We keep getting asked for a small delta picking robot by the people who build packing lines for bakeries and confectioners. They hang it in their own frame over a belt, it picks wrapped goods with a suction cup, turns them and sets them down in trays. Plan on 120 a year. It has to carry 2 kg including the cup, and lift that at 3 g. The tool face must cover a circle 650 mm across and 150 mm high, from 920 to 1,070 mm below the frame's mounting face. I want 100 full picks a minute at 2 kg, carried 300 mm across, placed within half a millimetre. Packs up to 200 mm square must turn up to half a turn either way during that same move.

The frame is fixed: three M16 bolts with Ø20 centring sleeves on a 372 mm circle. The gripper side is fixed too: ISO 9409-1-25-4-M4. Keep the robot under 40 kg, because it goes up with a small hoist. The controller and drives sit in a separate cabinet, which gives 230 V and 1.3 kW of motor power. All cabinet leads and the 4 mm air line (6 bar at most) must plug in on one side. The room is dry, the robot is wiped down and never hosed, and it works in a guarded cell.

These customers do their own service. They need to swap a main motor on site without taking the moving arms off. If the power goes, nothing may sag onto the belt. If control is lost at full speed, an arm has to stop within the robot without hard parts hitting each other, and nothing in the drive should go past its rating. How it's made and who supplies it is up to you.

The designer's answer:

## What the belt asks of the arms

A hundred picks a minute leave 0.6 s there and back, so 0.3 s for each 300 mm move. That takes 4 × 0.3 / 0.3² = 13.3 m/s² and a peak of 2.0 m/s, before the lifts are added.

The moving mass is 2 kg of payload, about 1.4 kg of platform with its turning drive, and 0.25 kg for half the rods: 3.65 kg. Lifting it at 3 g needs 3.65 × 9.81 × 4 = 143 N. The payload's own share is about 80 N.

## Reach: short arms, long rods

Ball studs sit 295 mm from each shoulder axis, and the rods are 600 mm between ball centres. The shoulders lie 294 mm under the frame, 161 mm from the centre. At the deepest far edge of the zone a platform joint is √(441² + 666²) = 799 mm from its shoulder. The zone takes shoulder angles from −21° to 79°, within a range of −35° to 85°.

| Choice | Alternative at the brief's limits | Taken |
|---|---|---|
| Rod length | 500 mm: 295 + 500 = 795 mm, short of 799 | 600 mm |
| Shoulder ratio, 3,000 rpm servo | 50:1 gives 360°/s; near the zone's upper edge the move alone takes about 340°/s, before the lifts are added. 20:1 lets an arm run away at 900°/s, with (900 / 600)² = 2.25 times the arm's energy | 30:1: 600°/s, 36 N m after losses |
| Turning the goods | Servo in the base with a telescopic shaft: two universal joints and a slide of over 200 mm above the food | Servo on the platform: 0.74 kg more to move, about 3 N m a shoulder in a 3 g lift |
| Rod joints | Closed rod ends, which tilt about 15°; the zone's edge asks for asin(325 / 600) = 33° | Open cups on balls, held by springs |
| Base | Shell and three drive housings in one casting, with three level bores far apart | Separate housings, each bored on its own |

## Shoulder drives

In mid-zone the sideways move asks one arm for about 3.65 × 13.3 × 0.295 = 14 N m, and at the far edge for up to about 20 N m, plus about 4 N m for its share of the weight and some for its own inertia. The 400 W servo (1.27 N m) gives 36 N m continuous and 105 N m peak through the reducer, which is rated at 55 and 165 N m.

The reducer's crossed roller bearing carries the arm directly. The arm's middle plane is 70 mm from the bearing's middle, so 143 N tilts it with 10 N m. At the zone's edge the leaning rods also pull with about 53 N along the shoulder axis, which adds 53 × 0.295 = 16 N m. Both together are to be confirmed against the tilting rating of the reducer bought.

The arm is an I-section in 7075, 54 mm high and 24 mm wide, with 4 mm rims and a 6 mm web. Its section modulus is about 6,300 mm³, so 105 N m gives 17 MPa in the beam.

Each servo has a 1.3 N m brake, which holds 39 N m at the arm. The weight of 36 N on one arm, doubled for slanting rods, asks for 36 × 2 × 0.295 = 21 N m.

## Keeping the rods on their balls

Each pair of rods is drawn together at each end by two springs. A spring stretched 16 mm at 2 N/mm pulls with 32 N, or about 35 N with its initial tension, so each ball is held with 64 to 70 N. The spring eyes turn on pins on the rods' centre lines, so the springs keep their length as the rods swing, and they stop the rods from spinning.

The cups are full half balls with acetal liners, so the rod's force bears inside the rim. I estimate that they hold 330 N at the zone's edge with some friction against them, while a 5 g stop asks for 276 N there. At the deep edge 120° round from an arm, its rods take 1.8 times the stopping force: 1.8 × 3.65 × 9.81 × 5 = 322 N. That leaves almost nothing, so a pull test must show whether stiffer springs are needed. The rod tube, 12 × 10 mm carbon fibre, buckles at about π² × 100,000 × 527 / 600² = 1,400 N.

## Turning packs

A 200 mm square pack of 2 kg has an inertia of 0.013 kg m². Half a turn in 0.3 s needs 140 rad/s², so 1.9 N m and a peak of 1,200°/s. The 100 W servo with 10:1 gives 3 N m and 1,800°/s.

## Stopping a runaway arm

A dog on each arm hub meets a curved polyurethane buffer 0.3° past either end of the range. The buffer's whole end bears on the housing. At about 1,400 N m/rad it takes ½ × 1,400 × 0.245² = 42 J in 14°, and scoops in the base leave the rising arm room for that. The stiffness follows from the hardness and needs a test.

## Materials and processes at 120 a year

| Pieces | Material | Process | What it asks of the shape |
|---|---|---|---|
| Top shell, base bowl, drive housings | Aluminium A356 | Sand casting, then machining | 4 mm walls, draft, filleted ribs and bosses |
| Upper arms, platform | Aluminium 7075-T6 | Milling | Pockets with cutter radii |
| Arm hubs, tool flange | Aluminium 7075-T6 | Turning, then milling | Round pilots in line |
| Ball studs | Stainless 420 | Turning, ball hardened and ground | Hexagon behind the neck |
| Socket ends; retainer pins | Aluminium 6061-T6; stainless 303 | Turning; sockets then milled | Round bodies |
| Cup liners | Acetal | Turning, for the ball's 0.05 mm play | Snap bead |
| Spring eyes, 2,880 a year | Acetal | Injection moulding | Drafted bush and plate |
| Pod covers, 360 a year | PC-ABS | Injection moulding | Even 3 mm wall, draft |
| Panel, lid, plug bracket | Aluminium 5052-H32 | Laser cutting, bending | Flat blanks |
| Cable bracket | Stainless 304 | Laser cutting, bending | Flat blank |
| Gaskets | EPDM | Cut from sheet | Flat rings |
| Stop buffers | TPU, 60 Shore D | Milled from plate | One outline for both ends |
| Cable guides | PA12 | Nylon powder printing | No tool to release |

The terminal board is a printed circuit board in FR4. Servos, reducers, tubes, springs, connectors and fasteners are bought.

## Power, signals and air

All cabinet plugs and the air line enter one panel. Inside, a terminal board on the service lid shares out encoder and brake lines, and the motor leads end in coded plugs right above the lid.

Two leads and the air tube run to the platform in one Ø14 mm sleeve along the rear arm and one rod. Flared guides grip it, with free loops of 166, 270 and 400 mm between them. The 7 mm power lead allows 7.5 × 7 = 52.5 mm of bend radius. The guides' mouths, flared at 45 mm radius, let the sleeve bend at 45 + 7 = 52 mm, just short of that, and the lead lies up to 2.75 mm nearer the bend. The mouths must be flared at 49 mm or more and the loops eased to match, then tested at full speed.

## Assembly and service

Each drive is built on the bench: buffers, geared servo, hub, arm. The three go up under the bowl and are screwed from inside. The top shell, already wired, closes it. Lid, covers and platform follow, then the rods and springs.

To change a servo, the pod cover comes off and a straight key reaches the shaft clamp through a plugged hole under the housing. Reducer, hub and arm stay on. The brake leaves with the servo, so the arm has to be supported meanwhile. Before the clamp is loosened, one person releases the brakes while another holds the platform and brings the arm level, where the clamp's screw also faces its hole. A hardened steel pin, Ø7 × 70 mm, to be packed with every robot but not in the model yet, then goes through the arm into the housing. The arm's 21 N m load it with 21 / 0.0545 = 385 N, 20 mm from the arm's side, which bends it with about 230 MPa. It stays in until the new servo is clamped, and sets the zero again. The pinned arm also holds the clamp's keyway still, so the new servo's key is first turned to stand as the old one's does, with 24 V on its brake at the bench. A brake that no longer opens has to be pushed through at the elbow, with about (39 + 21) / 0.295 = 203 N.

## Check against the brief

| Target | Verdict |
|---|---|
| 650 × 150 mm zone, 920 to 1,070 mm down | Met: −21° to 79° used of −35° to 85° |
| 2 kg lifted at 3 g | To be tested: all 143 N on one arm would ask for 143 × 0.295 = 42 N m plus its own inertia, of 105 N m; the cups need the pull test |
| 100 picks a minute at 2 kg | Not shown: the sideways moves alone fill the 0.6 s. The path with lifts and gripping, and its mean torque against 36 N m, must be worked out, then tested |
| Half a turn either way in the move | To be tested with the cups: the drive has ±180° and 3 N m, against 1.9 N m for a pack held at its middle |
| Placing within 0.5 mm | To be tested: 3 arcmin of backlash is 0.26 mm at one elbow; what three arms make of it at the tool must be worked out first |
| Under 40 kg | Met: 32 kg estimated |
| Frame and gripper faces | Met: M16 on 372 mm with Ø20 seats; ISO 9409-1-25-4-M4, centred by its Ø16 recess |
| 230 V, 1.3 kW | Met: 3 × 400 + 100 W |
| Leads and air on one side | Met: one panel; the air fittings take 10 bar, against 6 |
| Dry room, wiped | Met: gaskets and sealant; not fit for hosing |
| Motor swap with arms on | Met once the pin is added: the arms stay on, and it carries one, with 385 N and 230 MPa where hardened steel yields above 1,000 MPa, while its servo is out |
| No sag without power | Met at rest: 21 of 39 N m; a power cut in mid-move is to be tested |
| Runaway: no hard contact | Open: the buffers take 42 J, against about 31 J with the payload at the upper stop, but a loose platform must be caught before this is tested |
| Runaway: drive within rating | Missed |

The last row can't stay as it is. A bare arm brings about 23 J and puts an estimated 195 N m through a reducer rated at 165 N m peak; the worst loaded pose may reach 300 N m. Before release the drive needs a slip clutch between servo and reducer that passes the 105 N m peak, keeps the reducer under 165 N m and still holds the arm after slipping; its room and setting must still be checked. The model has no such clutch yet. After such a crash the gears must be checked and the arm's zero set again with the pin, since the encoder sits on the servo's side of the clutch. In the worst crashes the cups also let the platform go. The guarded cell protects people, not the belt or the robot, so the platform needs a catch line to the base, which the model lacks too. The balls must stay greased, since a dry joint may let go in a 5 g stop at the edge.

design.py (build123d, millimetres) builds the pieces and their assembly, and ends with product, the parts list, where each made piece names the folder of its shop programs. Its other words: bodies: what moves as one, the first standing still; joins: how the copies of a body hold; joints: a tree, each at 0 in the pose drawn; loops: pins that close a linkage; couples: gears, screws, belts and cables; cables: drawn only; order: each copy with the way it comes from, and how far; show: about six seconds of the product at work; stands: false if it is held, hung or bolted down; mounted: what a wall, door or bench holds; yearly: how many are made in a year; spec: the ratings, loads, sizes and flows of such a product; drives: what moves each axis; tools: tool points with their payload; unit: two parts of one bought reducer or screw; tolerances: datums, sizes and fits that matter, by piece. Part 1 of 4:

FILE: design.py
"""Four-axis delta picking robot for ceiling mounting."""

from functools import cache
from math import acos, asin, atan2, cos, degrees, radians, sin, sqrt, tan

from build123d import *


# Axes and links
ARM_ANGLES = (330, 90, 210)
SHOULDER_R = 161
ELBOW_OUT, ELBOW_DROP = 294, 28
ROD_LENGTH, ROD_SPACING = 600, 100
PLATFORM_R = 45
ROD_RUN = SHOULDER_R + ELBOW_OUT - PLATFORM_R
PLATFORM_Z = 110  # over the tool's face
SHOULDER_Z = PLATFORM_Z + sqrt(ROD_LENGTH**2 - ROD_RUN**2) + ELBOW_DROP
SHOULDER_RANGE, TOOL_RANGE = (-35, 85), (-180, 180)
SHOULDER_RATIO, TOOL_RATIO = 30, 10

# Screws, by size
PITCH = {2.5: 0.45, 3: 0.5, 4: 0.7, 5: 0.8, 6: 1, 8: 1.25, 16: 2}
TAP_DRILL = {2.5: 2.05, 3: 2.5, 4: 3.3, 5: 4.2, 6: 5, 8: 6.8, 16: 14}
CLEARANCE = {2.5: 2.9, 3: 3.4, 4: 4.5, 5: 5.5, 6: 6.6, 8: 9}
CAP_HEAD = {3: (5.5, 2.5), 4: (7, 3), 5: (8.5, 4), 6: (10, 5), 8: (13, 6)}  # ISO 4762: diameter, key
BUTTON_HEAD = {2.5: (4.7, 1.3, 1.5), 3: (5.7, 1.65, 2), 4: (7.6, 2.2, 2.5)}  # ISO 7380: diameter, height, key
DOWEL_D, DOWEL_L, DOWEL_HOLE = 5, 16, 10
DOWEL_PRESS, DOWEL_SLIP, DOWEL_SLOT, DOWEL_SLOT_DEPTH = 4.98, 5.03, 6.5, 9  # reamed tight and easy; a second dowel lies in a slot
LEAD_IN = 0.5

# Base: two castings that meet at the belt, from which their heights are measured
BELT_RISE = 188
BELT_Z = SHOULDER_Z + BELT_RISE
BELT_R = 283
FACET, FACET_BOW, FACET_DRAFT = 252, 1400, 2  # from the centre, radius in plan, degrees
WALL, RIB, DRAFT, ROOT = 4, 4, 1.5, 3
TOP_KNEE, TOP_KNEE_R = (270, 68), 20
TOP_CROWN, TOP_CROWN_R = (215, 83), 120
BOSS_R, BOSS_D, BOSS_TOP = 186, 100, 106
MOUNT_THREAD, MOUNT_DEPTH, MOUNT_CORE_D, MOUNT_CORE_L, BOSS_ROOF = 16, 34, 32, 50, 8
MOUNT_SLEEVE_D, MOUNT_SLEEVE_L = 20, 4  # seats for the frame's centring sleeves
TOP_RIB_Z, TOP_RIB_ANGLES = 62, (-55, 0, 55, 150, 210)
FLUTE_ANGLES, FLUTE_R, FLUTE_W, FLUTE_FLOOR = (-30, -20, -10, 10, 20, 30), 274, 10, 19
RIM_SCREW, RIM_SEAT, RIM_SPOT, RIM_BOSS_D, RIM_THREAD = 4, 17.5, 8, 17, 14
RIM_LUG_W, DOWEL_LUG_W, RIM_LUG_DRAFT = 9, 12, 1  # the bowl's threads and dowels sit in slim lugs on its wall
RIM_DOWEL_ANGLES = (ARM_ANGLES[0] + 15, ARM_ANGLES[2] - 15)
BOWL_DEPTH, BOWL_TAPER, BOWL_ROUND = 81, 13, 35
SCOOP_W, SCOOP_TOP, SCOOP_SLOPE, SCOOP_FLANK, SCOOP_ROUND = 62, (282, -3), 46, 8, 8  # over each arm: width, upper end, degrees, degrees, radius
EAR_SCREWS, EAR_D = [(x, 60) for x in (-81, 81)], 14  # beside each neck: threads for the transport bracket, closed by screws
SEAT_Z = -83  # machined pads under the bowl
BOWL_RIB_Z, BOWL_BOSS_Z, NECK_BOSS_D, DOWEL_BOSS_D = -50, -70, 22, 14
LID_R, LID_T, LID_OPENING_R, LID_SCREW_R, LID_RING_Z = 86, 3, 70, 79, -73
LID_REBATE_R = 75  # for the gasket, inside the screws
GLAND_AT, GLAND_D, GLAND_PITCH, GLAND_BOSS_D = (46, 134), 25, 1.5, 40
EARTH_AT, EARTH_BOSS_D, EARTH_Z, EARTH_THREAD = (70, -170), 13, -62, 11  # spot-faced and left bare

# Under the crown, straight above the lid: the sockets of the four motor leads, and the earth bar
JUNCTION_Z, JUNCTION_BOSS_D, JUNCTION_THREAD = 67, 13, 10  # four bosses, spot-faced and left bare
BRACKET_T, BRACKET_BEND, BRACKET_CORNER = 2, 2, 2
PLUG_BRACKET_Y, PLUG_BRACKET_SIZE, PLUG_BRACKET_HOLES = 4, (104, 19, 39), [(-45, 12), (45, 12)]  # width, foot, height
LEAD_SOCKET_X, LEAD_SOCKET_Z = (30, -10, -30, 10), 22  # the three shoulders, then the tool
LEAD_SOCKET_CUT, LEAD_SOCKET_SCREWS = 10.4, [(-9.5, 0), (9.5, 0)]
EARTH_BAR_Y, EARTH_BAR_SIZE, EARTH_BAR_HOLES = -50, (86, 9, 8), [(-38, 0), (38, 0)]
EARTH_WAYS = {"shoulder 3": -28, "supply": -20, "shoulder 2": -12, "lid": -4, "bowl": 4, "tool": 12, "panel": 20, "shoulder 1": 28}  # one wire each

# Connector panel: x to the right, heights from the belt
PANEL_W, PANEL_H, PANEL_T, PANEL_LIFT = 132, 63.5, 2, 0.5
PANEL_SEAT = 244.5
RECESS_FLOOR, RECESS_RAMP, RECESS_H, RECESS_CORNER = 69, 32, 64.5, 8.5
FRAME_W, FRAME_T = 146, 6
SILL_T, SILL_LAP = 3, 4  # the bowl's ledge under the frame, and how far it laps it
WINDOW_STEPS = [(114, 4.5, 60), (124, 8, 56)]  # width, from, to: a land all round, and corners for the screws
WINDOW_CORED_W, WINDOW_END_R, WINDOW_END_OUT = 96, 16, 5.5  # its ends are arcs about a line in front of the seat
PANEL_SCREWS = [(x, z) for x in (-62, 62) for z in (4.5, 59.5)]
POST_THREAD, POST_PITCH, POST_HOLE = 2.84, 0.635, 3.1  # D-sub jack posts, 4-40 UNC
PANEL_EARTH_AT, LID_EARTH_AT, EARTH_STUD_D, EARTH_STUD_L = (54, 23), (0, -55), 4, 10  # flush studs: only their heads are painted
TERMINAL_AT, TERMINAL_CUT, TERMINAL_SCREWS = (-28, 53.5), (45, 10), [(-25, -8), (25, -8)]
DA15_AT, DA15_CUT, DA15_SCREWS = [(-38, 32), (-38, 15.5)], (27.5, 12), [(-16.65, 0), (16.65, 0)]  # D-sub shell A
DE9_AT, DE9_CUT, DE9_SCREWS = (-8.5, 21), (12, 19), [(0, -12.5), (0, 12.5)]  # D-sub shell E
RJ45_AT, RJ45_CUT, RJ45_SCREWS = (17, 18), (18, 15), [(-13.5, 0), (13.5, 0)]
POWER_AT, POWER_CUT, POWER_SCREWS = (17.5, 45), 22, [(x, y) for x in (-11, 11) for y in (-11, 11)]
BUTTON_AT, LAMP_AT, AIR_AT = (44, 47), (44, 31), (44, 15)
BUTTON_CUT, AIR_CUT = 12.3, 10.3

# Drive housing and pod cover: z along the shoulder axis from the arm's middle plane, y up
POD_W, POD_H, POD_CORNER = 147, 206, 68
HOUSING_FACE, HOUSING_PARTING, HOUSING_RIM = 28, 83, 162
HOUSING_DRAFT, HOUSING_EDGE = 1, 12
NECK_TOP, NECK_BACK, NECK_ROUND = BELT_RISE + SEAT_Z, 105, 22
NECK_FLANGE = 13
NECK_SCREWS = [(x, z) for x in (-52, 52) for z in (48, 85)]
NECK_DOWELS = [(-36, 66.5), (36, 60)]
NECK_WAY, NECK_WAY_Z = (50, 30), 66.5
RIM_FLANGE_W, RIM_FLANGE_T, COVER_BOSS_D, COVER_BOSS_L, COVER_THREAD = 10, 6, 16, 18, 12.5
RIM_INSET = (HOUSING_RIM - HOUSING_PARTING) * tan(radians(HOUSING_DRAFT))
COVER_SCREW_IN, COVER_SCREW_RISE = 5.5, 25
COVER_WAIST, COVER_BELLY, COVER_END = 248, 205, 347
COVER_W, COVER_H, COVER_CORNER, COVER_ROUND = 122, 172, 52, 38
BELLY_W, BELLY_H, BELLY_CORNER = 138, 193, 62
COVER_WALL, COVER_FLANGE, COVER_LIP, COVER_DRAFT = 3, 4.6, 1.2, 1
VEE_ROOT, VEE_DRAFT = 4.8, 0.6  # the vees run out far enough for a straight key
VEE_END, VEE_FILLET = COVER_WAIST + 20, COVER_WALL / 2  # inside, their humps blend into the wall
GASKET_T, GASKET_ROOM, COVER_SEAT_W = 2, 1.6, 9
LIMITER_D, LIMITER_L, LIMITER_HEAD, LIMITER_HOLE = 6.5, COVER_FLANGE, (9, 0.9), 6.45  # a screw through plastic tightens on a flanged metal sleeve
REDUCER_SEAT, REDUCER_BOSS_D, HOUSING_RIB_H = 68, 98, 16
REDUCER_PILOT_D, REDUCER_PILOT_L, REDUCER_CIRCLE, REDUCER_THREAD = 64, 14, 79, 12.5
HUB_WAY_D, SEAT_FLOOR = 49, 50.5
ZERO_PIN_DEPTH, ZERO_BOSS_D, ZERO_BOSS_H = 8, 16, 10  # a pin through the arm into this hole sets the shoulder's zero
KEY_PLUG_D, KEY_PLUG_PITCH, KEY_PLUG_L, KEY_BOSS_D, KEY_BOSS_H = 10, 1, 8, 18, 7  # DIN 906, over the motor's clamp screw

# End stops, behind the hub's disc: a dog of the hub meets a curved polyurethane buffer, whose whole end bears on a land of the housing
# At 60 Shore D a buffer gives about 1400 N m a radian, and takes 42 J in 14 degrees, for which the scoop in the bowl leaves the arm room. At full speed and
# peak torque an arm brings 23 J, and 31 J with the payload at the upper stop and the other arms level; the cups let a loaded platform go at about 440 N m.
DOG_R, DOG_ANGLE, STOP_CORNER = 41.5, 30, 3.2
CHANNEL_R, CHANNEL_DEPTH, CHANNEL_CORED = 42.5, 23, (40, 20)  # radius and depth as cast
BUFFER_GAP, BUFFER_ANGLE, BUFFER_L = 0.3, 60, 20  # degrees past the range, degrees long, depth
BUFFER_KEY_X, BUFFER_KEY_W, BUFFER_KEY_L, BUFFER_KEY_D, BUFFER_KEY_ROUND, BUFFER_PRESS = 31, 4.4, 6, 6.5, 2.1, 0.3

# Shoulder reducer and servo, as sold
OUTPUT_FACE, OUTPUT_D, OUTPUT_CIRCLE, OUTPUT_RECESS = 50, 40, 31.5, 20  # ISO 9409-1-31.5
OUTPUT_PIN_D, OUTPUT_PIN_DEPTH = 5.01, 9  # 5 H7: the hub's dowel slides in, so that no press bears on the output bearing
REDUCER_FLANGE_D, REDUCER_FLANGE_T, REDUCER_BODY_D, ADAPTER_Z, MOTOR_Z = 86, 5, 70, 124, 158
CLAMP_SCREW = (-10.5, 4, MOTOR_Z - 14)
MOTOR_FRAME, MOTOR_PILOT, MOTOR_CIRCLE, MOTOR_SHAFT, MOTOR_FLANGE_T, MOTOR_L = 60, 50, 70, 14, 8, 146
MOTOR_PLUGS = {"power": 62, "brake": 100, "encoder": 134}

# Arm hub, along the shoulder axis
HUB_D, HUB_BACK = 86, 26.5
HUB_SPIGOT_D, HUB_SPIGOT_L, HUB_WELL_D, HUB_WELL_Z, HUB_BORE, HUB_PILOT_L = 46, 4, 41, 19, 12, 3
HUB_SHANK_D, HUB_PLAY = 42, 0.05  # the play comes off the spigot and the pilot

# Upper arm: x outward from the shoulder axis, y up, z toward its open side
ARM_T, ARM_HUB_R, ARM_HALF, ARM_TIP_R = 24, 40, 27, 8
ARM_BLEND, ARM_KNEE_X, ARM_THROAT_R = 45, 199, 65
ARM_BELLY_X, ARM_THROAT = 170, (248, -18)
ARM_CIRCLE, ARM_DISH_R, ARM_DISH_DEPTH, ARM_EYE_R = 58, 35.5, 12, 21
POINTER_W, POINTER_L = 4, 48
ROOT_POCKET_R, ROOT_POCKET_TO, ARM_HOLE_BOSS_D = 39.5, 58, 16
ARM_RIM, ARM_POCKET_DEPTH, ARM_CORNER = 4, 9, 3.2
RECESS_FROM, RECESS_TO, TIP_POCKET_FROM, TIP_POCKET_TO = 62, 220, 232, 274
SPINE_FROM, SPINE_TO, SPINE_W, SPINE_H = 91, 207, 4, 4
CLIP_BOSS_X, CLIP_BOSS_D, ARM_HOLE_X, ARM_HOLE_D = (74, 225), (20, 17), 54.5, 7
ARM_WINDOW_X, ARM_WINDOW_D, ARM_DRAIN_AT, ARM_DRAIN_D = 239, 9, (237, -10), 4

# Ball joints and rods: z from the ball's centre
BALL_D, STUD_NECK_D, STUD_ROOT_D, STUD_FLATS = 13, 6.5, 16, 14
STUD_SHOULDER = (ROD_SPACING - ARM_T) / 2
STUD_NECK_END, STUD_CONE, STUD_ROOT_L = 9, (11, 15), 8
STUD_HEX_L, STUD_COLLAR = 14, 1  # the hexagon runs out in the cone, so that a ring spanner or a socket slides on over the ball
STUD_THREAD, STUD_THREAD_L, STUD_RELIEF = 8, 11, (6.2, 2)
SOCKET_D, SLEEVE_D, SLEEVE_END, SOCKET_BLEND = 22, 14, 68, 35
SOCKET_FACE = 0  # the cup is a full half ball, so that the rod's force bears inside the liner's rim; its springs hold it on
SCALLOP_FROM, SCALLOP_R, POLE_HOLE = 9, 35, 2
CUP_D, LINER_PLAY, LINER_WELL_D, LINER_FLOOR = 16, 0.05, 4, -6.6  # the well holds the ball's grease
CUP_GROOVE_D, CUP_GROOVE_FROM, CUP_GROOVE_W, BEAD_D, BEAD_CREST = 16, -4.3, 1.5, 15.4, (-3.4, -3.2)  # the liner snaps in under a hand press; a worn one is slit and prised out
TUBE_D, TUBE_WALL, TUBE_LAP, TUBE_SEAT_D = 12, 1, 20, 12.1
TUBE_END_GAP = 0.5  # the bonding fixture sets the rod's length, not the tube's ends
TUBE_FROM = SLEEVE_END - TUBE_LAP + TUBE_END_GAP
TUBE_L = ROD_LENGTH - 2 * TUBE_FROM
PIN_AT, PIN_D, PIN_L, PIN_GROOVE_D, PIN_GROOVE_W, PIN_GROOVE_AT = 42, 4, 38, 3.2, 0.7, 15.4  # groove for DIN 6799 3.2
EYE_D, EYE_BUSH_D, EYE_FROM, EYE_PLATE, EYE_TO, EYE_BORE = 12, 9, 7.2, 12, 15.2, 4.25
EYE_REACH, EYE_NOSE_D, EYE_HOOK_D = 17, 7.4, 2.6
SPRING_D, SPRING_WIRE, SPRING_FREE = 7.4, 1.2, 50
SPRING_L = ROD_SPACING - 2 * EYE_REACH  # between the middles of the eyes' small holes

# Platform and tool drive: z from the plane of the balls
PLATFORM_T, PLATFORM_EDGE, PLATFORM_CORNER, PLATFORM_FILLET = 10, 33, 50, 3.5  # a ring spanner or a deep socket turns freely between the edge and a stud
LUG_T, LUG_FROM, LUG_ROUND = STUD_ROOT_D, 35, 6
TOOL_TURN = -8
TOOL_FRAME, TOOL_MOTOR_L, TOOL_PILOT, TOOL_CIRCLE, TOOL_MOTOR_SHAFT = 40, 62, 30, 46, 8
TOOL_GEAR_FRAME, TOOL_GEAR_L, TOOL_GEAR_FLANGES = 42, 64, (19, 5)
TOOL_PILOT_L, TOOL_REGISTER_L, TOOL_SHAFT_WAY, TOOL_PLAY = 2.5, 3, 22, 0.03  # the platform has a register above and a spigot below
TOOL_PLUGS = {"power": (-2.5, 16), "encoder": (-14, 16)}  # entered from above
ANCHOR_AT, ANCHOR_SIZE, ANCHOR_HOLES = (11, 23), (14, 12.5, 62), [(-3.5, 9), (3.5, 9)]  # bracket behind the servo: width, foot, height
ANCHOR_SCREW_Z = 56  # above the swing of the retainers
CLINCH_SHANK, CLINCH_BODY = (5.4, 0.9), (7.9, 2)  # self-clinching nut M4: diameter, height
AIR_PORT_AT, AIR_PORT = (-35, 20), 5
FLANGE_D, FLANGE_L = 34, 40
FLANGE_TOP = -PLATFORM_T / 2 - TOOL_GEAR_L - 1
FLANGE_BORE, FLANGE_BORE_L, KEY_W, KEY_TOP = 10, 24, 3, 6.4  # DIN 6885
FLANGE_WASHER_T = 1.6  # DIN 7349
FLANGE_RECESS, FLANGE_CIRCLE, FLANGE_THREAD, FLANGE_PIN, FLANGE_PIN_DEPTH = 16, 25, 8, 4, 6  # ISO 9409-1-25-4-M4; a gauge from the pin hole to the reducer's side zeroes the axis

# Terminal board and backup cell on the service lid
BOARD_AT, BOARD_W, BOARD_H, BOARD_T, BOARD_CORNER = (0, -9), 104, 64, 1.6, 3
BOARD_HOLES, BOARD_HOLE_D = [(x, y) for x in (-47, 47) for y in (-27, 27)], 3.2
STANDOFF_D, STANDOFF_L = 4.2, 10
SOCKET_SERIES = {"PH": (2, 1.9, 4.5, 6, 8), "XH": (2.5, 2.4, 5.75, 7, 9.8), "VH": (3.96, 1.9, 9.7, 9.4, 16.5)}  # JST: pitch, ends, width, height, height with the plug
SOCKET_ROW = {"PH": 0.55, "XH": 0.5, "VH": 0.35}  # from the middle to the pins
VH_PIN_HOLE, VH_PEG_HOLE, VH_PEG_AT = 1.7, 1.45, (-1.5, 3.4)
BOARD_SOCKETS = {  # reference: series, ways, x, y of its middle. Only the three brakes have plugs that are alike.
    "J1": ("VH", 5, -30, -25), "J2": ("VH", 4, -6, -25), "J6": ("VH", 3, 14, -25), "J7": ("XH", 2, 31, -25),
    "J3": ("VH", 2, 0, -6), "J4": ("VH", 2, 20, -6), "J5": ("VH", 2, 40, -6), "J8": ("PH", 2, -46, 9),
    "J9": ("PH", 10, -31, 26), "J10": ("PH", 9, -7.5, 26), "J12": ("PH", 8, 14, 26), "J11": ("PH", 7, 33.5, 26),
    "J13": ("XH", 10, 0, 9), "J14": ("XH", 5, -31, 9), "J15": ("XH", 6, 33, 9),
}
HOLDER_AT, HOLDER_SIZE, HOLDER_SCREWS, HOLDER_FLOOR = (0, 36), (57, 17, 13), [(-33, 0), (33, 0)], 2
CELL_D, CELL_L, CELL_BAY = 14.5, 50.3, 14.7  # IEC 60086 AA

# Cables to the platform: two leads and an air tube in one braided sleeve, which is tied into guides with flared mouths
# Between the mouths it is 166 long at the shoulder, 270 at the elbow and 400 at the platform: in the workspace no loop bends under R52 or touches a rod.
BRAID_D = 14
BUNDLE = {"power": (7, 2.75, -10), "encoder": (5.5, 3.5, 170), "air": (4, 4.25, 248)}  # diameter, and radius and angle of its place in the sleeve
GUIDE_D, GUIDE_L, GUIDE_WAIST, GUIDE_FLARE_R, GUIDE_LIP, GUIDE_SLIT = 21, 30, 6, 45, 0.7, 7.5  # the leads go in one by one through the slit
GUIDE_WEB, GUIDE_WEB_L, GUIDE_FOOT_R, GUIDE_CHEEK, GUIDE_PLAY = 6, 16, 7, 2, 0.2
TIE_SEAT_D, TIE_W, TIE_T, TIE_HEAD, TIE_PLAY = 17.6, 3.6, 1, (4, 5), 0.8
SHOULDER_GUIDE_AT, ELBOW_GUIDE_AT, ARM_GUIDE_RISE, ARM_GUIDE_SLOPE = (14, -25), (20, 24), 16, 10  # from their screws, over the arm's side, degrees
SHOULDER_GUIDE_CHEEK, ELBOW_GUIDE_PEG = (24, 3, 6), 14  # they cannot turn: one has a cheek under the arm, the other a peg in its window
ROD_GUIDE_STATIONS, ROD_GUIDE_AT, ROD_GUIDE_SKEW = (480, 345), (26, 17), 45  # the sleeve changes from the rod's outer to its inner side between the two
ROD_GUIDE_RING, ROD_GUIDE_BORE = (16.5, 20), 12.4
PLATFORM_GUIDE_AT = (19, 23, -0.5)  # from its screw: straight over the servo's plugs

UP = (Align.CENTER, Align.CENTER, Align.MIN)
DOWN = (Align.CENTER, Align.CENTER, Align.MAX)


def polar(radius, angle):
    return radius * cos(radians(angle)), radius * sin(radians(angle))


def turned(point, angle):
    return tuple(Vector(point).rotate(Axis.Z, angle))[:2]


def circle_of(diameter, count, start=0):
    return [polar(diameter / 2, start + 360 * k / count) for k in range(count)]


def section(*points):
    """A half section of (radius, z) points, to be revolved about z."""
    with BuildSketch(Plane.XZ) as sketch:
        Polygon(*points, align=None)
    return sketch.sketch


def bore(diameter, depth, lead_in=0):
    """A hole down from each of the current locations."""
    Cylinder(diameter / 2, depth, align=DOWN, mode=Mode.SUBTRACT)
    if lead_in:
        Cone(diameter / 2, diameter / 2 + lead_in, lead_in, align=DOWN, mode=Mode.SUBTRACT)


def drill_depth(size, thread):
    return thread + 3 * PITCH[size]


def tapped(size, thread):
    """A blind thread down from each of the current locations, with the tap drill's run-out."""
    bore(size, thread)
    bore(TAP_DRILL[size], drill_depth(size, thread))


def rooted(width, height):
    """Half the section of a cast rib or boss that stands on y = 0: drafted, with a fillet at its root."""
    foot, sunk = width / 2 + height * tan(radians(DRAFT)), -0.1
    with BuildSketch() as half:
        Polygon((0, -1), (foot + ROOT + 1, -1), (foot + ROOT + 1, sunk), (foot, sunk), (width / 2, height), (0, height), align=None)
        fillet(half.vertices().sort_by_distance((foot, 0, 0))[0], ROOT)
    return half.face()


def cast_boss(diameter, height):
    with BuildPart() as boss:
        revolve(Plane.XZ * rooted(diameter, height), Axis.Z)
    return boss.part


def cast_rib(height, start, end):
    """A rib that stands on z = 0 and runs along x."""
    with BuildPart() as rib:
        with BuildSketch(Plane.YZ.offset(start)):
            add(rooted(RIB, height))
            mirror(about=Plane.YZ)
        extrude(amount=end - start)
    return rib.part


def dowel_slot(place, toward):
    """A short slot for a dowel, along the line to the feature that locates the piece."""
    with BuildSketch() as slot:
        with Locations(place):
            SlotOverall(DOWEL_SLOT, DOWEL_SLIP, rotation=degrees(atan2(toward[1] - place[1], toward[0] - place[0])))
    return slot.face()


def facing(point, way):
    """A location whose z points that way."""
    return Plane(origin=point, z_dir=way).location


RIM_SCREW_ANGLES = [arm + flute for arm in ARM_ANGLES for flute in FLUTE_ANGLES]
RIM_SCREWS = [polar(FLUTE_R, angle) for angle in RIM_SCREW_ANGLES]
RIM_DOWELS = [polar(FLUTE_R, angle) for angle in RIM_DOWEL_ANGLES]
MOUNTS = [polar(BOSS_R, arm) for arm in ARM_ANGLES]
LID_SCREWS = circle_of(2 * LID_SCREW_R, 6, 30)
JUNCTION_BOSSES = [(x, PLUG_BRACKET_Y - y) for x, y in PLUG_BRACKET_HOLES] + [(x, EARTH_BAR_Y) for x, _ in EARTH_BAR_HOLES]
ANCHOR_SCREWS = [turned((ANCHOR_AT[0] + x, ANCHOR_AT[1] + y), TOOL_TURN) for x, y in ANCHOR_HOLES]
LAND_ANGLES = [limit + way * (DOG_ANGLE / 2 + BUFFER_GAP + BUFFER_ANGLE) for limit, way in zip(SHOULDER_RANGE, (-1, 1))]
BUFFER_PLACES = {  # x along the land, y into it
    "upper": Rot(0, 0, LAND_ANGLES[0]) * Pos(0, 0, BUFFER_L) * Rot(180, 0, 0),
    "lower": Rot(0, 0, LAND_ANGLES[1]),
}
ZERO_PIN_AT = (-ARM_HOLE_X, 0)
KEY_PLUG_AT = (-CLAMP_SCREW[0], (CLAMP_SCREW[2] - HOUSING_PARTING) * tan(radians(HOUSING_DRAFT)) - POD_H / 2, CLAMP_SCREW[2])
REDUCER_SCREWS = circle_of(REDUCER_CIRCLE, 8, 22.5)
OUTPUT_DOWEL, *OUTPUT_SCREWS = circle_of(OUTPUT_CIRCLE, 8, 90)
ARM_SCREWS = circle_of(ARM_CIRCLE, 6, 30)
MOTOR_SCREWS = circle_of(MOTOR_CIRCLE, 4, 45)
TOOL_SCREWS = circle_of(TOOL_CIRCLE, 4, 45)
FLANGE_SCREWS, FLANGE_PIN_AT = circle_of(FLANGE_CIRCLE, 4), polar(FLANGE_CIRCLE / 2, 45)
COVER_SCREWS = [  # x, y and the way out of the wall
    *[(side * (POD_W / 2 - RIM_INSET - COVER_SCREW_IN), rise, 90 - 90 * side) for side in (-1, 1) for rise in (-COVER_SCREW_RISE, COVER_SCREW_RISE)],
    *[(0, side * (POD_H / 2 - RIM_INSET - COVER_SCREW_IN), 90 * side) for side in (-1, 1)],
]


def under_bowl(points):
    """Where points (x, z) of the three necks lie in the plan of the bowl."""
    return [turned((SHOULDER_R - x, z), arm) for arm in ARM_ANGLES for x, z in points]


# ---------------------------------------------------------------- base


def faceted(profile, inset, way):
    """A profile revolved about z and trimmed by the three bowed facets. way: 1 above the belt, -1 below."""
    height = 120
    wide, narrow = FACET_BOW - inset, FACET_BOW - inset - height * tan(radians(FACET_DRAFT))
    with BuildPart() as body:
        revolve(profile, Axis.Z)
        for arm in ARM_ANGLES:
            with Locations(Rot(0, 0, arm) * Pos(FACET_BOW - FACET, 0, 0) * Rot(90 - 90 * way, 0, 0)):
                Cone(wide, narrow, height, align=UP, mode=Mode.INTERSECT)
    return body.part


@cache
def top_body(inset=0):
    """The skin of the top shell, or the room that lies this far inside it."""
    (knee_r, knee_z), (crown_r, crown_z) = TOP_KNEE, TOP_CROWN
    with BuildSketch(Plane.YZ) as profile:
        Polygon((0, 0), (BELT_R - inset, 0), (knee_r - 0.85 * inset, knee_z - 0.8 * inset), (crown_r - 0.13 * inset, crown_z - inset), (0, crown_z - inset), align=None)
        fillet(profile.vertices().sort_by(Axis.X)[-2], TOP_KNEE_R - inset)
        fillet(profile.vertices().group_by(Axis.Y)[-1].sort_by(Axis.X)[-1], TOP_CROWN_R - inset)
    return faceted(profile.sketch, inset, 1)


@cache
def bowl_body(inset=0):
    """The skin of the bowl, or the room that lies this far inside it."""
    slope, depth = tan(radians(BOWL_TAPER)), BOWL_DEPTH - inset
    rim = BELT_R - inset / cos(radians(BOWL_TAPER))
    with BuildSketch(Plane.YZ) as profile:
        Polygon((0, 0), (0, -depth), (rim - depth * slope, -depth), (rim, 0), align=None)
        fillet(profile.vertices().group_by(Axis.Y)[0].sort_by(Axis.X)[-1], BOWL_ROUND - inset)
    return faceted(profile.sketch, inset, -1)


def panel_recess(stock=0):
    """The plan of the recess for the connector panel."""
    run = 20
    floor, out = stock - PANEL_SEAT - 2 * stock, -PANEL_SEAT - stock - run * tan(radians(RECESS_RAMP))
    with BuildSketch() as plan:
        Polygon((-RECESS_FLOOR, floor), (-RECESS_FLOOR - run, out), (RECESS_FLOOR + run, out), (RECESS_FLOOR, floor), align=None)
        fillet(plan.vertices().group_by(Axis.Y)[-1], RECESS_CORNER)
    return plan.sketch


@cache
def top_room(stock=0):
    """What the core leaves free in the top shell, with the panel's recess and window, less the machining stock."""
    crown, lean = TOP_CROWN[1], tan(radians(DRAFT))
    with BuildPart() as room:
        add(top_body(WALL))
        with Locations(*[(x, y, BOSS_TOP - MOUNT_CORE_L) for x, y in MOUNTS]):
            hollow = MOUNT_CORE_L - BOSS_ROOF
            Cone(BOSS_D / 2 - WALL, BOSS_D / 2 - WALL - hollow * lean, hollow, align=UP)
            Cone(MOUNT_CORE_D / 2, MOUNT_CORE_D / 2 + MOUNT_CORE_L * lean, MOUNT_CORE_L, align=UP, mode=Mode.SUBTRACT)
        ribs = [Pos(x, y, crown - WALL) * Rot(0, 0, arm + angle) for arm, (x, y) in zip(ARM_ANGLES, MOUNTS) for angle in TOP_RIB_ANGLES]  # to the wall and to the other bosses
        with Locations(*ribs):
            add(cast_rib(crown - WALL - TOP_RIB_Z, BOSS_D / 2 - WALL / 2, BOSS_R * cos(radians(30))), rotation=(180, 0, 0), mode=Mode.SUBTRACT)
            with Locations((MOUNT_CORE_D / 3, 0, TOP_RIB_Z + WALL - crown)):
                Box(BOSS_D / 2 - MOUNT_CORE_D / 3, RIB + 1, BOSS_TOP - TOP_RIB_Z, align=(Align.MIN, Align.CENTER, Align.MIN), mode=Mode.SUBTRACT)
        with Locations(*RIM_SCREWS, *RIM_DOWELS):
            Cone(RIM_BOSS_D / 2, RIM_BOSS_D / 2 + crown * lean, crown, align=UP, mode=Mode.SUBTRACT)
        with Locations(*[facing((x, y, crown - WALL), (0, 0, -1)) for x, y in JUNCTION_BOSSES]):
            add(cast_boss(JUNCTION_BOSS_D, crown - WALL - JUNCTION_Z + stock), mode=Mode.SUBTRACT)
        with BuildSketch():  # frame behind the panel
            with Locations((0, -PANEL_SEAT - FRAME_T)):
                Rectangle(FRAME_W, 4 * FRAME_T)
        extrude(amount=crown, taper=-DRAFT, mode=Mode.SUBTRACT)
        extrude(panel_recess(stock), RECESS_H - stock, dir=(0, 0, 1), taper=1 if stock else 0)
        _, sill, lintel = WINDOW_STEPS[0]
        with BuildSketch(Plane.XZ.offset(PANEL_SEAT - 2 * FRAME_T)):
            with Locations((0, sill + stock)):
                Trapezoid(WINDOW_CORED_W, lintel - sill - 2 * stock, 89, align=(Align.CENTER, Align.MIN))
        extrude(amount=2 * FRAME_T + WALL)
    return room.part


@cache
def top_skin():
    """The top shell's outside, with the mounting bosses and the flutes that lead to the rim screws."""
    boss_h = BOSS_TOP - TOP_KNEE[1] - WALL
    lean = boss_h * tan(radians(DRAFT)) / 2
    with BuildPart() as skin:
        add(top_body())
        with Locations(*[(x, y, BOSS_TOP) for x, y in MOUNTS]):
            Cone(BOSS_D / 2 + lean, BOSS_D / 2 - lean, boss_h, align=DOWN)
        with BuildSketch(Plane.XY.offset(FLUTE_FLOOR)):
            with PolarLocations(0, 3, ARM_ANGLES[0]):
                with Locations(*[Rot(0, 0, angle) * Pos(FLUTE_R + FLUTE_W / 2, 0) for angle in FLUTE_ANGLES]):
                    SlotCenterToCenter(FLUTE_W, FLUTE_W)
        extrude(amount=TOP_CROWN[1] - FLUTE_FLOOR, taper=-1, mode=Mode.SUBTRACT)
    return skin.part


def window_run(width):
    """How far from the middle lie the centres of the arcs that end a step of the window."""
    return width / 2 - sqrt(WINDOW_END_R**2 - WINDOW_END_OUT**2)


def make_top_shell():
    with BuildPart() as shell:
        add(top_skin())
        add(top_room(), mode=Mode.SUBTRACT)
        with Locations(*[(x, y, BOSS_TOP) for x, y in MOUNTS]):
            tapped(MOUNT_THREAD, MOUNT_DEPTH)
            bore(MOUNT_SLEEVE_D, MOUNT_SLEEVE_L, LEAD_IN)
            with Locations((0, 0, -MOUNT_SLEEVE_L)):
                bore(MOUNT_THREAD, PITCH[MOUNT_THREAD], LEAD_IN)
        with Locations(*[facing((x, y, JUNCTION_Z), (0, 0, -1)) for x, y in JUNCTION_BOSSES]):
            tapped(4, JUNCTION_THREAD)
        for width, start, end in WINDOW_STEPS:
            with BuildSketch(Plane.XY.offset(start)):
                with Locations((0, -PANEL_SEAT - WINDOW_END_OUT)):
                    SlotCenterToCenter(2 * window_run(width), 2 * WINDOW_END_R)
            extrude(amount=end - start, mode=Mode.SUBTRACT)
        with Locations(*[(x, y, FLUTE_FLOOR + 1) for x, y in RIM_SCREWS]):
            bore(RIM_SPOT, FLUTE_FLOOR + 1 - RIM_SEAT)
            bore(CLEARANCE[RIM_SCREW], FLUTE_FLOOR + 1)
        with Locations(facing((*RIM_DOWELS[0], 0), (0, 0, -1))):
            bore(DOWEL_SLIP, DOWEL_HOLE, LEAD_IN)
        extrude(dowel_slot(*RIM_DOWELS[::-1]), DOWEL_SLOT_DEPTH, dir=(0, 0, 1), mode=Mode.SUBTRACT)
        with Locations(*[facing((x, -PANEL_SEAT, z), (0, -1, 0)) for x, z in PANEL_SCREWS]):
            bore(3, 2 * FRAME_T)
    return shell.part


def neck_plan(grow=0):
    """The plan of a drive housing's neck, with x outward and y along the shoulder axis."""
    with BuildSketch() as plan:
        with Locations((SHOULDER_R, (HOUSING_FACE + NECK_BACK) / 2)):
            Rectangle(POD_W + 2 * grow, NECK_BACK - HOUSING_FACE + 2 * grow)
        fillet(plan.vertices().group_by(Axis.Y)[-1], NECK_ROUND + grow)
        fillet(plan.vertices().group_by(Axis.Y)[0], HOUSING_EDGE + grow)
    return plan.sketch


def arm_scoops(grow=0):
    """The troughs into which the arms rise, or the humps that they make inside the bowl."""
    (r, z), (out, up), depth, length = SCOOP_TOP, polar(1, SCOOP_SLOPE), 40, 130
    mouth = SCOOP_W / 2 + depth * tan(radians(SCOOP_FLANK))
    with BuildPart() as scoop:
        with BuildSketch(Plane((r, 0, z), (0, 1, 0), (out, 0, up)).offset(10)) as trough:
            Polygon((SCOOP_W / 2, 0), (-SCOOP_W / 2, 0), (-mouth, -depth), (mouth, -depth), align=None)
            fillet(trough.vertices().group_by(Axis.Y)[-1], SCOOP_ROUND)
            if grow:
                offset(amount=grow)
        extrude(amount=-length)
    return [Rot(0, 0, arm) * scoop.part for arm in ARM_ANGLES]


@cache
def bowl_room(stock=0):
    """What the core leaves free in the bowl, less the stock on the earth screw's seat."""
    floor = WALL - BOWL_DEPTH
    with BuildPart() as room:
        add(bowl_body(WALL))
        add(arm_scoops(WALL), mode=Mode.SUBTRACT)
        for along, start in ((NECK_BACK + 2, -92), (HOUSING_FACE - 2, LID_SCREW_R - 4)):  # two ribs beside each drive, which meet as a pinwheel
            with PolarLocations(0, 3, ARM_ANGLES[0]), Locations((0, along, floor)):
                add(cast_rib(BOWL_RIB_Z - floor, start, BELT_R), mode=Mode.SUBTRACT)
        bosses = [(under_bowl(NECK_SCREWS), NECK_BOSS_D, BOWL_BOSS_Z + 2), (under_bowl(NECK_DOWELS), DOWEL_BOSS_D, BOWL_BOSS_Z + 2), ([GLAND_AT], GLAND_BOSS_D, LID_RING_Z),
                  ([EARTH_AT], EARTH_BOSS_D, EARTH_Z + stock), ([(0, 0)], 2 * LID_R, LID_RING_Z)]
        for places, diameter, top in bosses:
            with Locations(*[(x, y, floor) for x, y in places]):
                add(cast_boss(diameter, top - floor), mode=Mode.SUBTRACT)
        with BuildSketch(Plane.XY.reverse()):
            for angles, width in ((RIM_SCREW_ANGLES, RIM_LUG_W), (RIM_DOWEL_ANGLES, DOWEL_LUG_W)):
                with Locations(*[Rot(0, 0, -angle) * Pos(FLUTE_R + width / 2, 0) for angle in angles]):
                    SlotCenterToCenter(width, width)
            with Locations((0, PANEL_SEAT + SILL_LAP)):  # a rib from the floor, which feeds the sill as it freezes
                SlotCenterToCenter(2 * SILL_LAP, RIM_LUG_W, rotation=90)
        extrude(amount=BOWL_DEPTH, taper=-RIM_LUG_DRAFT, mode=Mode.SUBTRACT)
        with BuildSketch():  # sill under the panel
            with Locations((0, -PANEL_SEAT)):
                Rectangle(FRAME_W, 2 * SILL_LAP)
        extrude(amount=-SILL_T, mode=Mode.SUBTRACT)
    return room.part


@cache
def bowl_skin():
    """The bowl's outside, with the scoops over the arms and the pads for the drives, the lid and the gland."""
    ear_x, ear_y = EAR_SCREWS[1]
    with BuildPart() as skin:
        add(bowl_body())
        add(arm_scoops(), mode=Mode.SUBTRACT)
        for arm in ARM_ANGLES:
            extrude(Rot(0, 0, arm) * Pos(0, 0, SEAT_Z) * neck_plan(0.5), 34, dir=(0, 0, 1), taper=-DRAFT)
        with BuildSketch(Plane.XY.offset(SEAT_Z)):
            with PolarLocations(0, 3, ARM_ANGLES[0]), Locations((SHOULDER_R, ear_y)):
                SlotCenterToCenter(2 * ear_x, EAR_D)
        extrude(amount=16, taper=-DRAFT)
        for place, radius in (((0, 0), LID_R + 1), (GLAND_AT, GLAND_BOSS_D / 2)):
            with Locations((*place, SEAT_Z)):
                Cone(radius, radius + 1, WALL, align=UP)
    return skin.part


def make_base_bowl():
    below = (0, 0, -1)
    with BuildPart() as bowl:
        add(bowl_skin())
        add(bowl_room(), mode=Mode.SUBTRACT)
        with Locations(*RIM_SCREWS):
            tapped(RIM_SCREW, RIM_THREAD)
        with Locations(*RIM_DOWELS):
            bore(DOWEL_PRESS, DOWEL_L / 2, LEAD_IN)
        with Locations(*[(x, y, BOWL_BOSS_Z + 2) for x, y in under_bowl(NECK_SCREWS)]):
            bore(16, 2)
            bore(CLEARANCE[8], 20)
        with Locations(*[facing((x, y, SEAT_Z), below) for x, y in under_bowl(NECK_DOWELS[:1])]):
            bore(DOWEL_SLIP, 20, LEAD_IN)
        extrude(neck_slots(), DOWEL_SLOT_DEPTH, dir=(0, 0, 1), mode=Mode.SUBTRACT)
        with Locations(*[facing((x, y, SEAT_Z), below) for x, y in LID_SCREWS + under_bowl(EAR_SCREWS)]):
            bore(4, 12)
        with Locations(facing((*GLAND_AT, SEAT_Z), below)):
            bore(GLAND_D, 12)
        with Locations(facing((0, 0, SEAT_Z), below)):
            bore(2 * LID_OPENING_R, 12)
            bore(2 * LID_REBATE_R, GASKET_ROOM)
        with Locations((*EARTH_AT, EARTH_Z)):
            tapped(4, EARTH_THREAD)
        extrude(cable_ways(), 10, dir=(0, 0, 1), mode=Mode.SUBTRACT)
    return bowl.part


def neck_slots():
    return [Pos(0, 0, SEAT_Z) * dowel_slot(*pair) for pair in zip(under_bowl(NECK_DOWELS[1:]), under_bowl(NECK_DOWELS[:1]))]


def cable_ways():
    with BuildSketch(Plane.XY.offset(SEAT_Z)) as ways:
        with Locations(*[Rot(0, 0, arm) * Pos(SHOULDER_R, NECK_WAY_Z) for arm in ARM_ANGLES]):
            SlotOverall(*NECK_WAY)
    return ways.sketch


JACK_POSTS = [(x + u, y + v) for (x, y), posts in (*[(at, DA15_SCREWS) for at in DA15_AT], (DE9_AT, DE9_SCREWS)) for u, v in posts]


def panel_screws():
    """The screws of the panel's connectors: size and place."""
    small = [(TERMINAL_AT, TERMINAL_SCREWS), (POWER_AT, POWER_SCREWS)]
    return [(2.5, (x + u, y + v)) for (x, y), screws in small for u, v in screws] + [(3, (RJ45_AT[0] + u, RJ45_AT[1] + v)) for u, v in RJ45_SCREWS]


def make_connector_panel():
    with BuildPart() as panel:
        with BuildSketch():
            with Locations((0, PANEL_LIFT + PANEL_H / 2)):
                RectangleRounded(PANEL_W, PANEL_H, 1.5)
            for place, cut in ((TERMINAL_AT, TERMINAL_CUT), *[(at, DA15_CUT) for at in DA15_AT], (DE9_AT, DE9_CUT), (RJ45_AT, RJ45_CUT)):
                with Locations(place):
                    RectangleRounded(*cut, 0.5, mode=Mode.SUBTRACT)
            holes = [(POWER_AT, POWER_CUT), (BUTTON_AT, BUTTON_CUT), (LAMP_AT, BUTTON_CUT), (AIR_AT, AIR_CUT), (PANEL_EARTH_AT, EARTH_STUD_D), *[(place, POST_HOLE) for place in JACK_POSTS]]
            holes += [(place, CLEARANCE[3]) for place in PANEL_SCREWS] + [(place, CLEARANCE[size]) for size, place in panel_screws()]
            for place, diameter in holes:
                with Locations(place):
                    Circle(diameter / 2, mode=Mode.SUBTRACT)
        extrude(amount=PANEL_T)
    return panel.part


STANDOFFS = [(BOARD_AT[0] + x, BOARD_AT[1] + y) for x, y in BOARD_HOLES]
HOLDER_HOLES = [(HOLDER_AT[0] + x, HOLDER_AT[1] + y) for x, y in HOLDER_SCREWS]


def make_service_lid():
    with BuildPart() as lid:
        Cylinder(LID_R, LID_T, align=UP)
        for places, diameter in ((LID_SCREWS, CLEARANCE[4]), (STANDOFFS, STANDOFF_D), (HOLDER_HOLES, 3), ([LID_EARTH_AT], EARTH_STUD_D)):
            with Locations(*[(x, y, LID_T) for x, y in places]):
                bore(diameter, LID_T)
    return lid.part


def make_lid_gasket():
    with BuildPart() as gasket:
        with BuildSketch():
            Circle(LID_REBATE_R - 0.3)
            Circle(LID_OPENING_R + 0.7, mode=Mode.SUBTRACT)
        extrude(amount=GASKET_T)
    return gasket.part


def angle_bracket(size, holes, screw):
    """A bent strip: its foot lies on z = 0 and runs toward +y, the back of its upright is y = 0."""
    (width, foot, height), t = size, BRACKET_T
    with BuildPart() as bracket:
        with BuildSketch(Plane.YZ) as side:
            Polygon((0, 0), (foot, 0), (foot, t), (t, t), (t, height), (0, height), align=None)
            fillet(side.vertices().sort_by_distance((t, t, 0))[0], BRACKET_BEND)
            fillet(side.vertices().sort_by_distance((0, 0, 0))[0], BRACKET_BEND + t)
        extrude(amount=width / 2, both=True)
        fillet(bracket.edges().filter_by(Axis.Z).group_by(Axis.Y)[-1] + bracket.edges().filter_by(Axis.Y).group_by(Axis.Z)[-1], BRACKET_CORNER)
        with Locations(*[(x, y, t) for x, y in holes]):
            bore(CLEARANCE[screw], t)
    return bracket.part


def on_upright(x, z):
    """A place on the inner face of a bracket's upright, with z through the sheet."""
    return Plane((x, BRACKET_T, z), (0, 0, 1), (0, -1, 0)).location


def make_plug_bracket():
    with BuildPart() as bracket:
        add(angle_bracket(PLUG_BRACKET_SIZE, PLUG_BRACKET_HOLES, 4))
        with Locations(*[on_upright(x, LEAD_SOCKET_Z) * Pos(0, 0, BRACKET_T) for x in LEAD_SOCKET_X]):
            Box(LEAD_SOCKET_CUT, LEAD_SOCKET_CUT, BRACKET_T, align=DOWN, mode=Mode.SUBTRACT)
            with Locations(*LEAD_SOCKET_SCREWS):
                bore(CLEARANCE[2.5], BRACKET_T)
    return bracket.part


def first_pin(reference):
    series, ways, x, y = BOARD_SOCKETS[reference]
    return x - SOCKET_SERIES[series][0] * (ways - 1) / 2, y + SOCKET_ROW[series]


def make_terminal_board():
    with BuildPart() as board:
        with BuildSketch():
            RectangleRounded(BOARD_W, BOARD_H, BOARD_CORNER)
            with Locations(*BOARD_HOLES):
                Circle(BOARD_HOLE_D / 2, mode=Mode.SUBTRACT)
            for reference in [reference for reference, (series, *_) in BOARD_SOCKETS.items() if series == "VH"]:
                with Locations(first_pin(reference)):
                    with GridLocations(SOCKET_SERIES["VH"][0], 0, BOARD_SOCKETS[reference][1], 1, align=Align.MIN):
                        Circle(VH_PIN_HOLE / 2, mode=Mode.SUBTRACT)
                    with Locations(VH_PEG_AT):
                        Circle(VH_PEG_HOLE / 2, mode=Mode.SUBTRACT)
        extrude(amount=BOARD_T)
    return board.part


# ---------------------------------------------------------------- shoulder drive


def pod_section(z, inset=0, width=POD_W, height=POD_H, corner=POD_CORNER):
    with BuildSketch(Plane.XY.offset(z)) as outline:
        RectangleRounded(width - 2 * inset, height - 2 * inset, corner - inset)
    return outline.sketch

@cache
def housing_body(inset=0):
    """The skin of the drive housing, or the room that lies this far inside it."""
    top = NECK_TOP - (NECK_FLANGE - 1 if inset else -5)
    half, back = POD_W / 2 - inset, NECK_BACK - inset
    with BuildPart() as body:
        with BuildSketch(Plane.XY.offset(HOUSING_PARTING)) as front:
            Polygon((-half, top), (-half, inset - POD_H / 2), (half, inset - POD_H / 2), (half, top), align=None)
            fillet(front.vertices().group_by(Axis.Y)[0], POD_CORNER - inset)
        extrude(amount=HOUSING_FACE + inset - HOUSING_PARTING, taper=HOUSING_DRAFT)
        face = body.faces().sort_by(Axis.Z)[0]
        fillet(face.edges().sort_by(Axis.Y)[:-1], HOUSING_EDGE - inset)
        extrude(pod_section(HOUSING_PARTING, inset), HOUSING_RIM - HOUSING_PARTING - (RIM_FLANGE_T if inset else 0), taper=HOUSING_DRAFT)
        with BuildSketch(Plane.XZ):  # the back of the neck
            with Locations((0, back)):
                Rectangle(2 * half - 0.8, NECK_ROUND + 3 - inset, align=(Align.CENTER, Align.MAX))
        neck = extrude(amount=-top, mode=Mode.PRIVATE)
        add(neck.fillet(NECK_ROUND - inset, neck.edges().filter_by(Axis.Y).group_by(Axis.Z)[-1]))
        with Locations((0, top - 1 if inset else NECK_TOP, 0)):
            Box(2 * POD_W, 40, 2 * (NECK_BACK + 2), align=(Align.CENTER, Align.MIN, Align.CENTER), mode=Mode.SUBTRACT)
    return body.part


@cache
def housing_room():
    """What the core leaves free inside the drive housing."""
    with BuildPart() as room:
        add(housing_body(WALL))
        extrude(pod_section(HOUSING_RIM - RIM_FLANGE_T, RIM_INSET + RIM_FLANGE_W), RIM_FLANGE_T)
        with Locations((0, 0, HOUSING_FACE + WALL)):
            add(cast_boss(REDUCER_BOSS_D, REDUCER_SEAT - HOUSING_FACE - WALL), mode=Mode.SUBTRACT)
            with PolarLocations(0, 6):  # ribs from the reducer's seat to the neck and the walls
                add(cast_rib(HOUSING_RIB_H, REDUCER_BOSS_D / 2 - 2, POD_H / 2 + 6), mode=Mode.SUBTRACT)
            with Locations(ZERO_PIN_AT):
                add(cast_boss(ZERO_BOSS_D, ZERO_BOSS_H), mode=Mode.SUBTRACT)
        with Locations(facing(KEY_PLUG_AT, (0, 1, 0))):
            Cylinder(KEY_BOSS_D / 2, WALL + KEY_BOSS_H, align=UP, mode=Mode.SUBTRACT)
        with Locations(*[(x, y, HOUSING_RIM) for x, y, _ in COVER_SCREWS]):
            Cylinder(COVER_BOSS_D / 2, COVER_BOSS_L, align=DOWN, mode=Mode.SUBTRACT)
    return room.part


def sector(radius, start, end):
    with BuildSketch() as fan:
        with BuildLine():
            CenterArc((0, 0), radius, start, end - start)
            Polyline(polar(radius, end), (0, 0), polar(radius, start))
        make_face()
    return fan.sketch


def cored_sector(start, end, stock=0):
    """A recess that is cast into the end wall, behind the hub's disc."""
    radius, depth = CHANNEL_CORED
    with BuildPart() as recess:
        with BuildSketch(Plane.XY.offset(HOUSING_FACE + depth)) as plan:
            add(sector(radius, start, end))
            fillet(plan.vertices(), ROOT)
        extrude(amount=-depth - stock, taper=-DRAFT)
    return recess.part


def stop_channel():
    """Where the dog runs and the two buffers lie, with room to bulge. It ends in the two lands."""
    with BuildSketch() as channel:
        add(sector(CHANNEL_R, *LAND_ANGLES))
        fillet(channel.vertices().sort_by_distance((0, 0, 0))[1:], STOP_CORNER)
    return channel.face()


def with_key(plan, diameter):
    """A plan that ends on y = 0, and behind it the round key that holds a buffer to its land."""
    with BuildSketch() as keyed:
        add(plan)
        with Locations((BUFFER_KEY_X, BUFFER_KEY_L)):
            Rectangle(BUFFER_KEY_W, BUFFER_KEY_L, align=(Align.CENTER, Align.MAX))
            Circle(diameter / 2)
        fillet([v for v in keyed.vertices() if abs(abs(v.X - BUFFER_KEY_X) - BUFFER_KEY_W / 2) < 0.01], BUFFER_KEY_ROUND)
    return keyed.face()


def buffer_keyhole(end):
    """The seat of a buffer's key, with its mouth in the channel, at half its depth."""
    with BuildSketch() as mouth:
        with Locations((BUFFER_KEY_X, 0)):
            Rectangle(2 * BUFFER_KEY_D, BUFFER_KEY_L, align=(Align.CENTER, Align.MAX))
    return BUFFER_PLACES[end] * Pos(0, 0, BUFFER_L / 2) * with_key(mouth.sketch, BUFFER_KEY_D)


def neck_way():
    with BuildSketch(Plane.XZ.offset(-NECK_TOP)) as way:
        with Locations((0, NECK_WAY_Z)):
            SlotOverall(*NECK_WAY)
    return way.sketch.face()


def make_drive_housing():  # cast apart from the bowl, for the mill's travel
    above = (0, 1, 0)
    with BuildPart() as housing:
        add(housing_body())
        add(housing_room(), mode=Mode.SUBTRACT)
        with Locations((0, 0, REDUCER_SEAT)):
            bore(REDUCER_PILOT_D, REDUCER_SEAT - SEAT_FLOOR, LEAD_IN)
            bore(HUB_WAY_D, REDUCER_SEAT - HOUSING_FACE)
            with Locations(*REDUCER_SCREWS):
                tapped(4, REDUCER_THREAD)
        with Locations(*[(x, y, HOUSING_RIM) for x, y, _ in COVER_SCREWS]):
            tapped(4, COVER_THREAD)
        extrude(Pos(0, 0, HOUSING_FACE) * stop_channel(), CHANNEL_DEPTH, dir=(0, 0, 1), mode=Mode.SUBTRACT)
        for end in BUFFER_PLACES:
            extrude(Pos(0, 0, HOUSING_FACE) * buffer_keyhole(end), BUFFER_L / 2, both=True, mode=Mode.SUBTRACT)
        with Locations(facing((*ZERO_PIN_AT, HOUSING_FACE), (0, 0, -1))):
            bore(ARM_HOLE_D, ZERO_PIN_DEPTH, LEAD_IN)
        with Locations(facing(KEY_PLUG_AT, (0, -1, 0)) * Pos(0, 0, 1)):
            bore(KEY_PLUG_D, WALL + KEY_BOSS_H + 2)
        with Locations(*[facing((x, NECK_TOP, z), above) for x, z in NECK_SCREWS]):
            bore(8, NECK_FLANGE + 2)
        with Locations(*[facing((x, NECK_TOP, z), above) for x, z in NECK_DOWELS]):
            bore(DOWEL_PRESS, DOWEL_L / 2, LEAD_IN)
        extrude(neck_way(), NECK_FLANGE + 2, mode=Mode.SUBTRACT)
    return housing.part


def cover_body(inset=0):
    """The skin of the pod cover, or the room that lies this far inside it."""
    waist = pod_section(COVER_WAIST, inset, COVER_W, COVER_H, COVER_CORNER)
    with BuildPart() as body:
        loft([pod_section(HOUSING_RIM, RIM_INSET + inset), pod_section(COVER_BELLY, inset, BELLY_W, BELLY_H, BELLY_CORNER), waist])
        extrude(waist, COVER_END - inset - COVER_WAIST, taper=COVER_DRAFT)
        fillet(body.faces().sort_by(Axis.Z)[-1].edges(), COVER_ROUND - inset)
    return body.part


def screw_vees(z, grow=0):
    """The vee recesses that lead to the cover's screws."""
    root, reach = VEE_ROOT + grow, 22
    with BuildSketch() as vee:
        Polygon((-root * sqrt(2), 0), (reach - root * sqrt(2), -reach), (reach - root * sqrt(2), reach), align=None)
        fillet(vee.vertices().sort_by(Axis.X)[0], root)
    return [Pos(x, y, z) * Rot(0, 0, way) * vee.face() for x, y, way in COVER_SCREWS]


def screw_seats(z, grow=0):
    """The lands by which the cover bears on the housing at its screws, outside the gasket."""
    with BuildSketch() as seat:
        with Locations((COVER_SCREW_IN / 2, 0)):
            SlotCenterToCenter(COVER_SCREW_IN, COVER_SEAT_W + 2 * grow)
    return [Pos(x, y, z) * Rot(0, 0, way) * seat.face() for x, y, way in COVER_SCREWS]


@cache
def cover_skin():
    floor = HOUSING_RIM + COVER_FLANGE
    with BuildPart() as skin:
        add(cover_body())
        extrude(screw_vees(floor), VEE_END - floor, taper=-VEE_DRAFT, mode=Mode.SUBTRACT)
    return skin.part


@cache
def cover_room():
    """What the mould's core leaves free: the inside, the gasket's step and the holes for the screws' sleeves."""
    with BuildPart() as room:
        add(cover_body(COVER_WALL))
        extrude(screw_vees(HOUSING_RIM, COVER_WALL), VEE_END - HOUSING_RIM, taper=-VEE_DRAFT, mode=Mode.SUBTRACT)
        fillet(room.edges(Select.NEW), VEE_FILLET)
        extrude(pod_section(HOUSING_RIM, RIM_INSET + COVER_LIP), GASKET_ROOM)
        extrude(screw_seats(HOUSING_RIM), GASKET_ROOM, taper=-COVER_DRAFT, mode=Mode.SUBTRACT)
        with Locations(*[(x, y, HOUSING_RIM) for x, y, _ in COVER_SCREWS]):
            Cylinder(LIMITER_HOLE / 2, COVER_FLANGE, align=UP)
    return room.part


def make_pod_cover():
    with BuildPart() as cover:
        add(cover_skin())
        add(cover_room(), mode=Mode.SUBTRACT)
    return cover.part


def make_cover_gasket():
    with BuildSketch() as window:
        add(pod_section(0, RIM_INSET + RIM_FLANGE_W))
        with Locations(*[(x, y) for x, y, _ in COVER_SCREWS]):
            Circle(COVER_BOSS_D / 2 + 1, mode=Mode.SUBTRACT)
    with BuildPart() as gasket:
        with BuildSketch():
            add(pod_section(0, RIM_INSET + COVER_LIP + 0.2))
            add([window.face(), *screw_seats(0, 0.3)], mode=Mode.SUBTRACT)
        extrude(amount=GASKET_T)
    return gasket.part


def buffer_outline():
    with BuildSketch() as plan:
        add(sector(DOG_R, -BUFFER_ANGLE, 0))
        Circle(HUB_WAY_D / 2, mode=Mode.SUBTRACT)
        fillet(plan.vertices().sort_by(Axis.X)[-1], STOP_CORNER)
    return with_key(plan.sketch, BUFFER_KEY_D + BUFFER_PRESS)


def make_stop_buffer():
    with BuildPart() as buffer:
        extrude(buffer_outline(), BUFFER_L, dir=(0, 0, 1))
    return buffer.part


HUB_FRONT = ARM_T / 2
HUB_ARM_DOWEL = (-ARM_CIRCLE / 2, 0)


def hub_profile(shank=HUB_SHANK_D / 2):
    """The hub's outside as (radius, z), from the arm's spigot to the reducer's pilot."""
    spigot, disc, pilot, c = (HUB_SPIGOT_D - HUB_PLAY) / 2, HUB_D / 2, (OUTPUT_RECESS - HUB_PLAY) / 2, LEAD_IN
    nose, tail = HUB_FRONT - HUB_SPIGOT_L, OUTPUT_FACE + HUB_PILOT_L
    return [(spigot - c, nose), (spigot, nose + c), (spigot, HUB_FRONT), (disc - c, HUB_FRONT), (disc, HUB_FRONT + c), (disc, HUB_BACK - c), (disc - c, HUB_BACK),
            (shank, HUB_BACK), (shank, OUTPUT_FACE), (pilot, OUTPUT_FACE), (pilot, tail - c), (pilot - c, tail)]


def shank_with_dog():
    with BuildSketch() as plan:
        add(sector(DOG_R, -DOG_ANGLE / 2, DOG_ANGLE / 2))
        Circle(HUB_SHANK_D / 2)
        fillet([v for v in plan.vertices() if v.X > 0 and abs(Vector(v).length - HUB_SHANK_D / 2) < 0.01], STOP_CORNER)
    return plan.face()
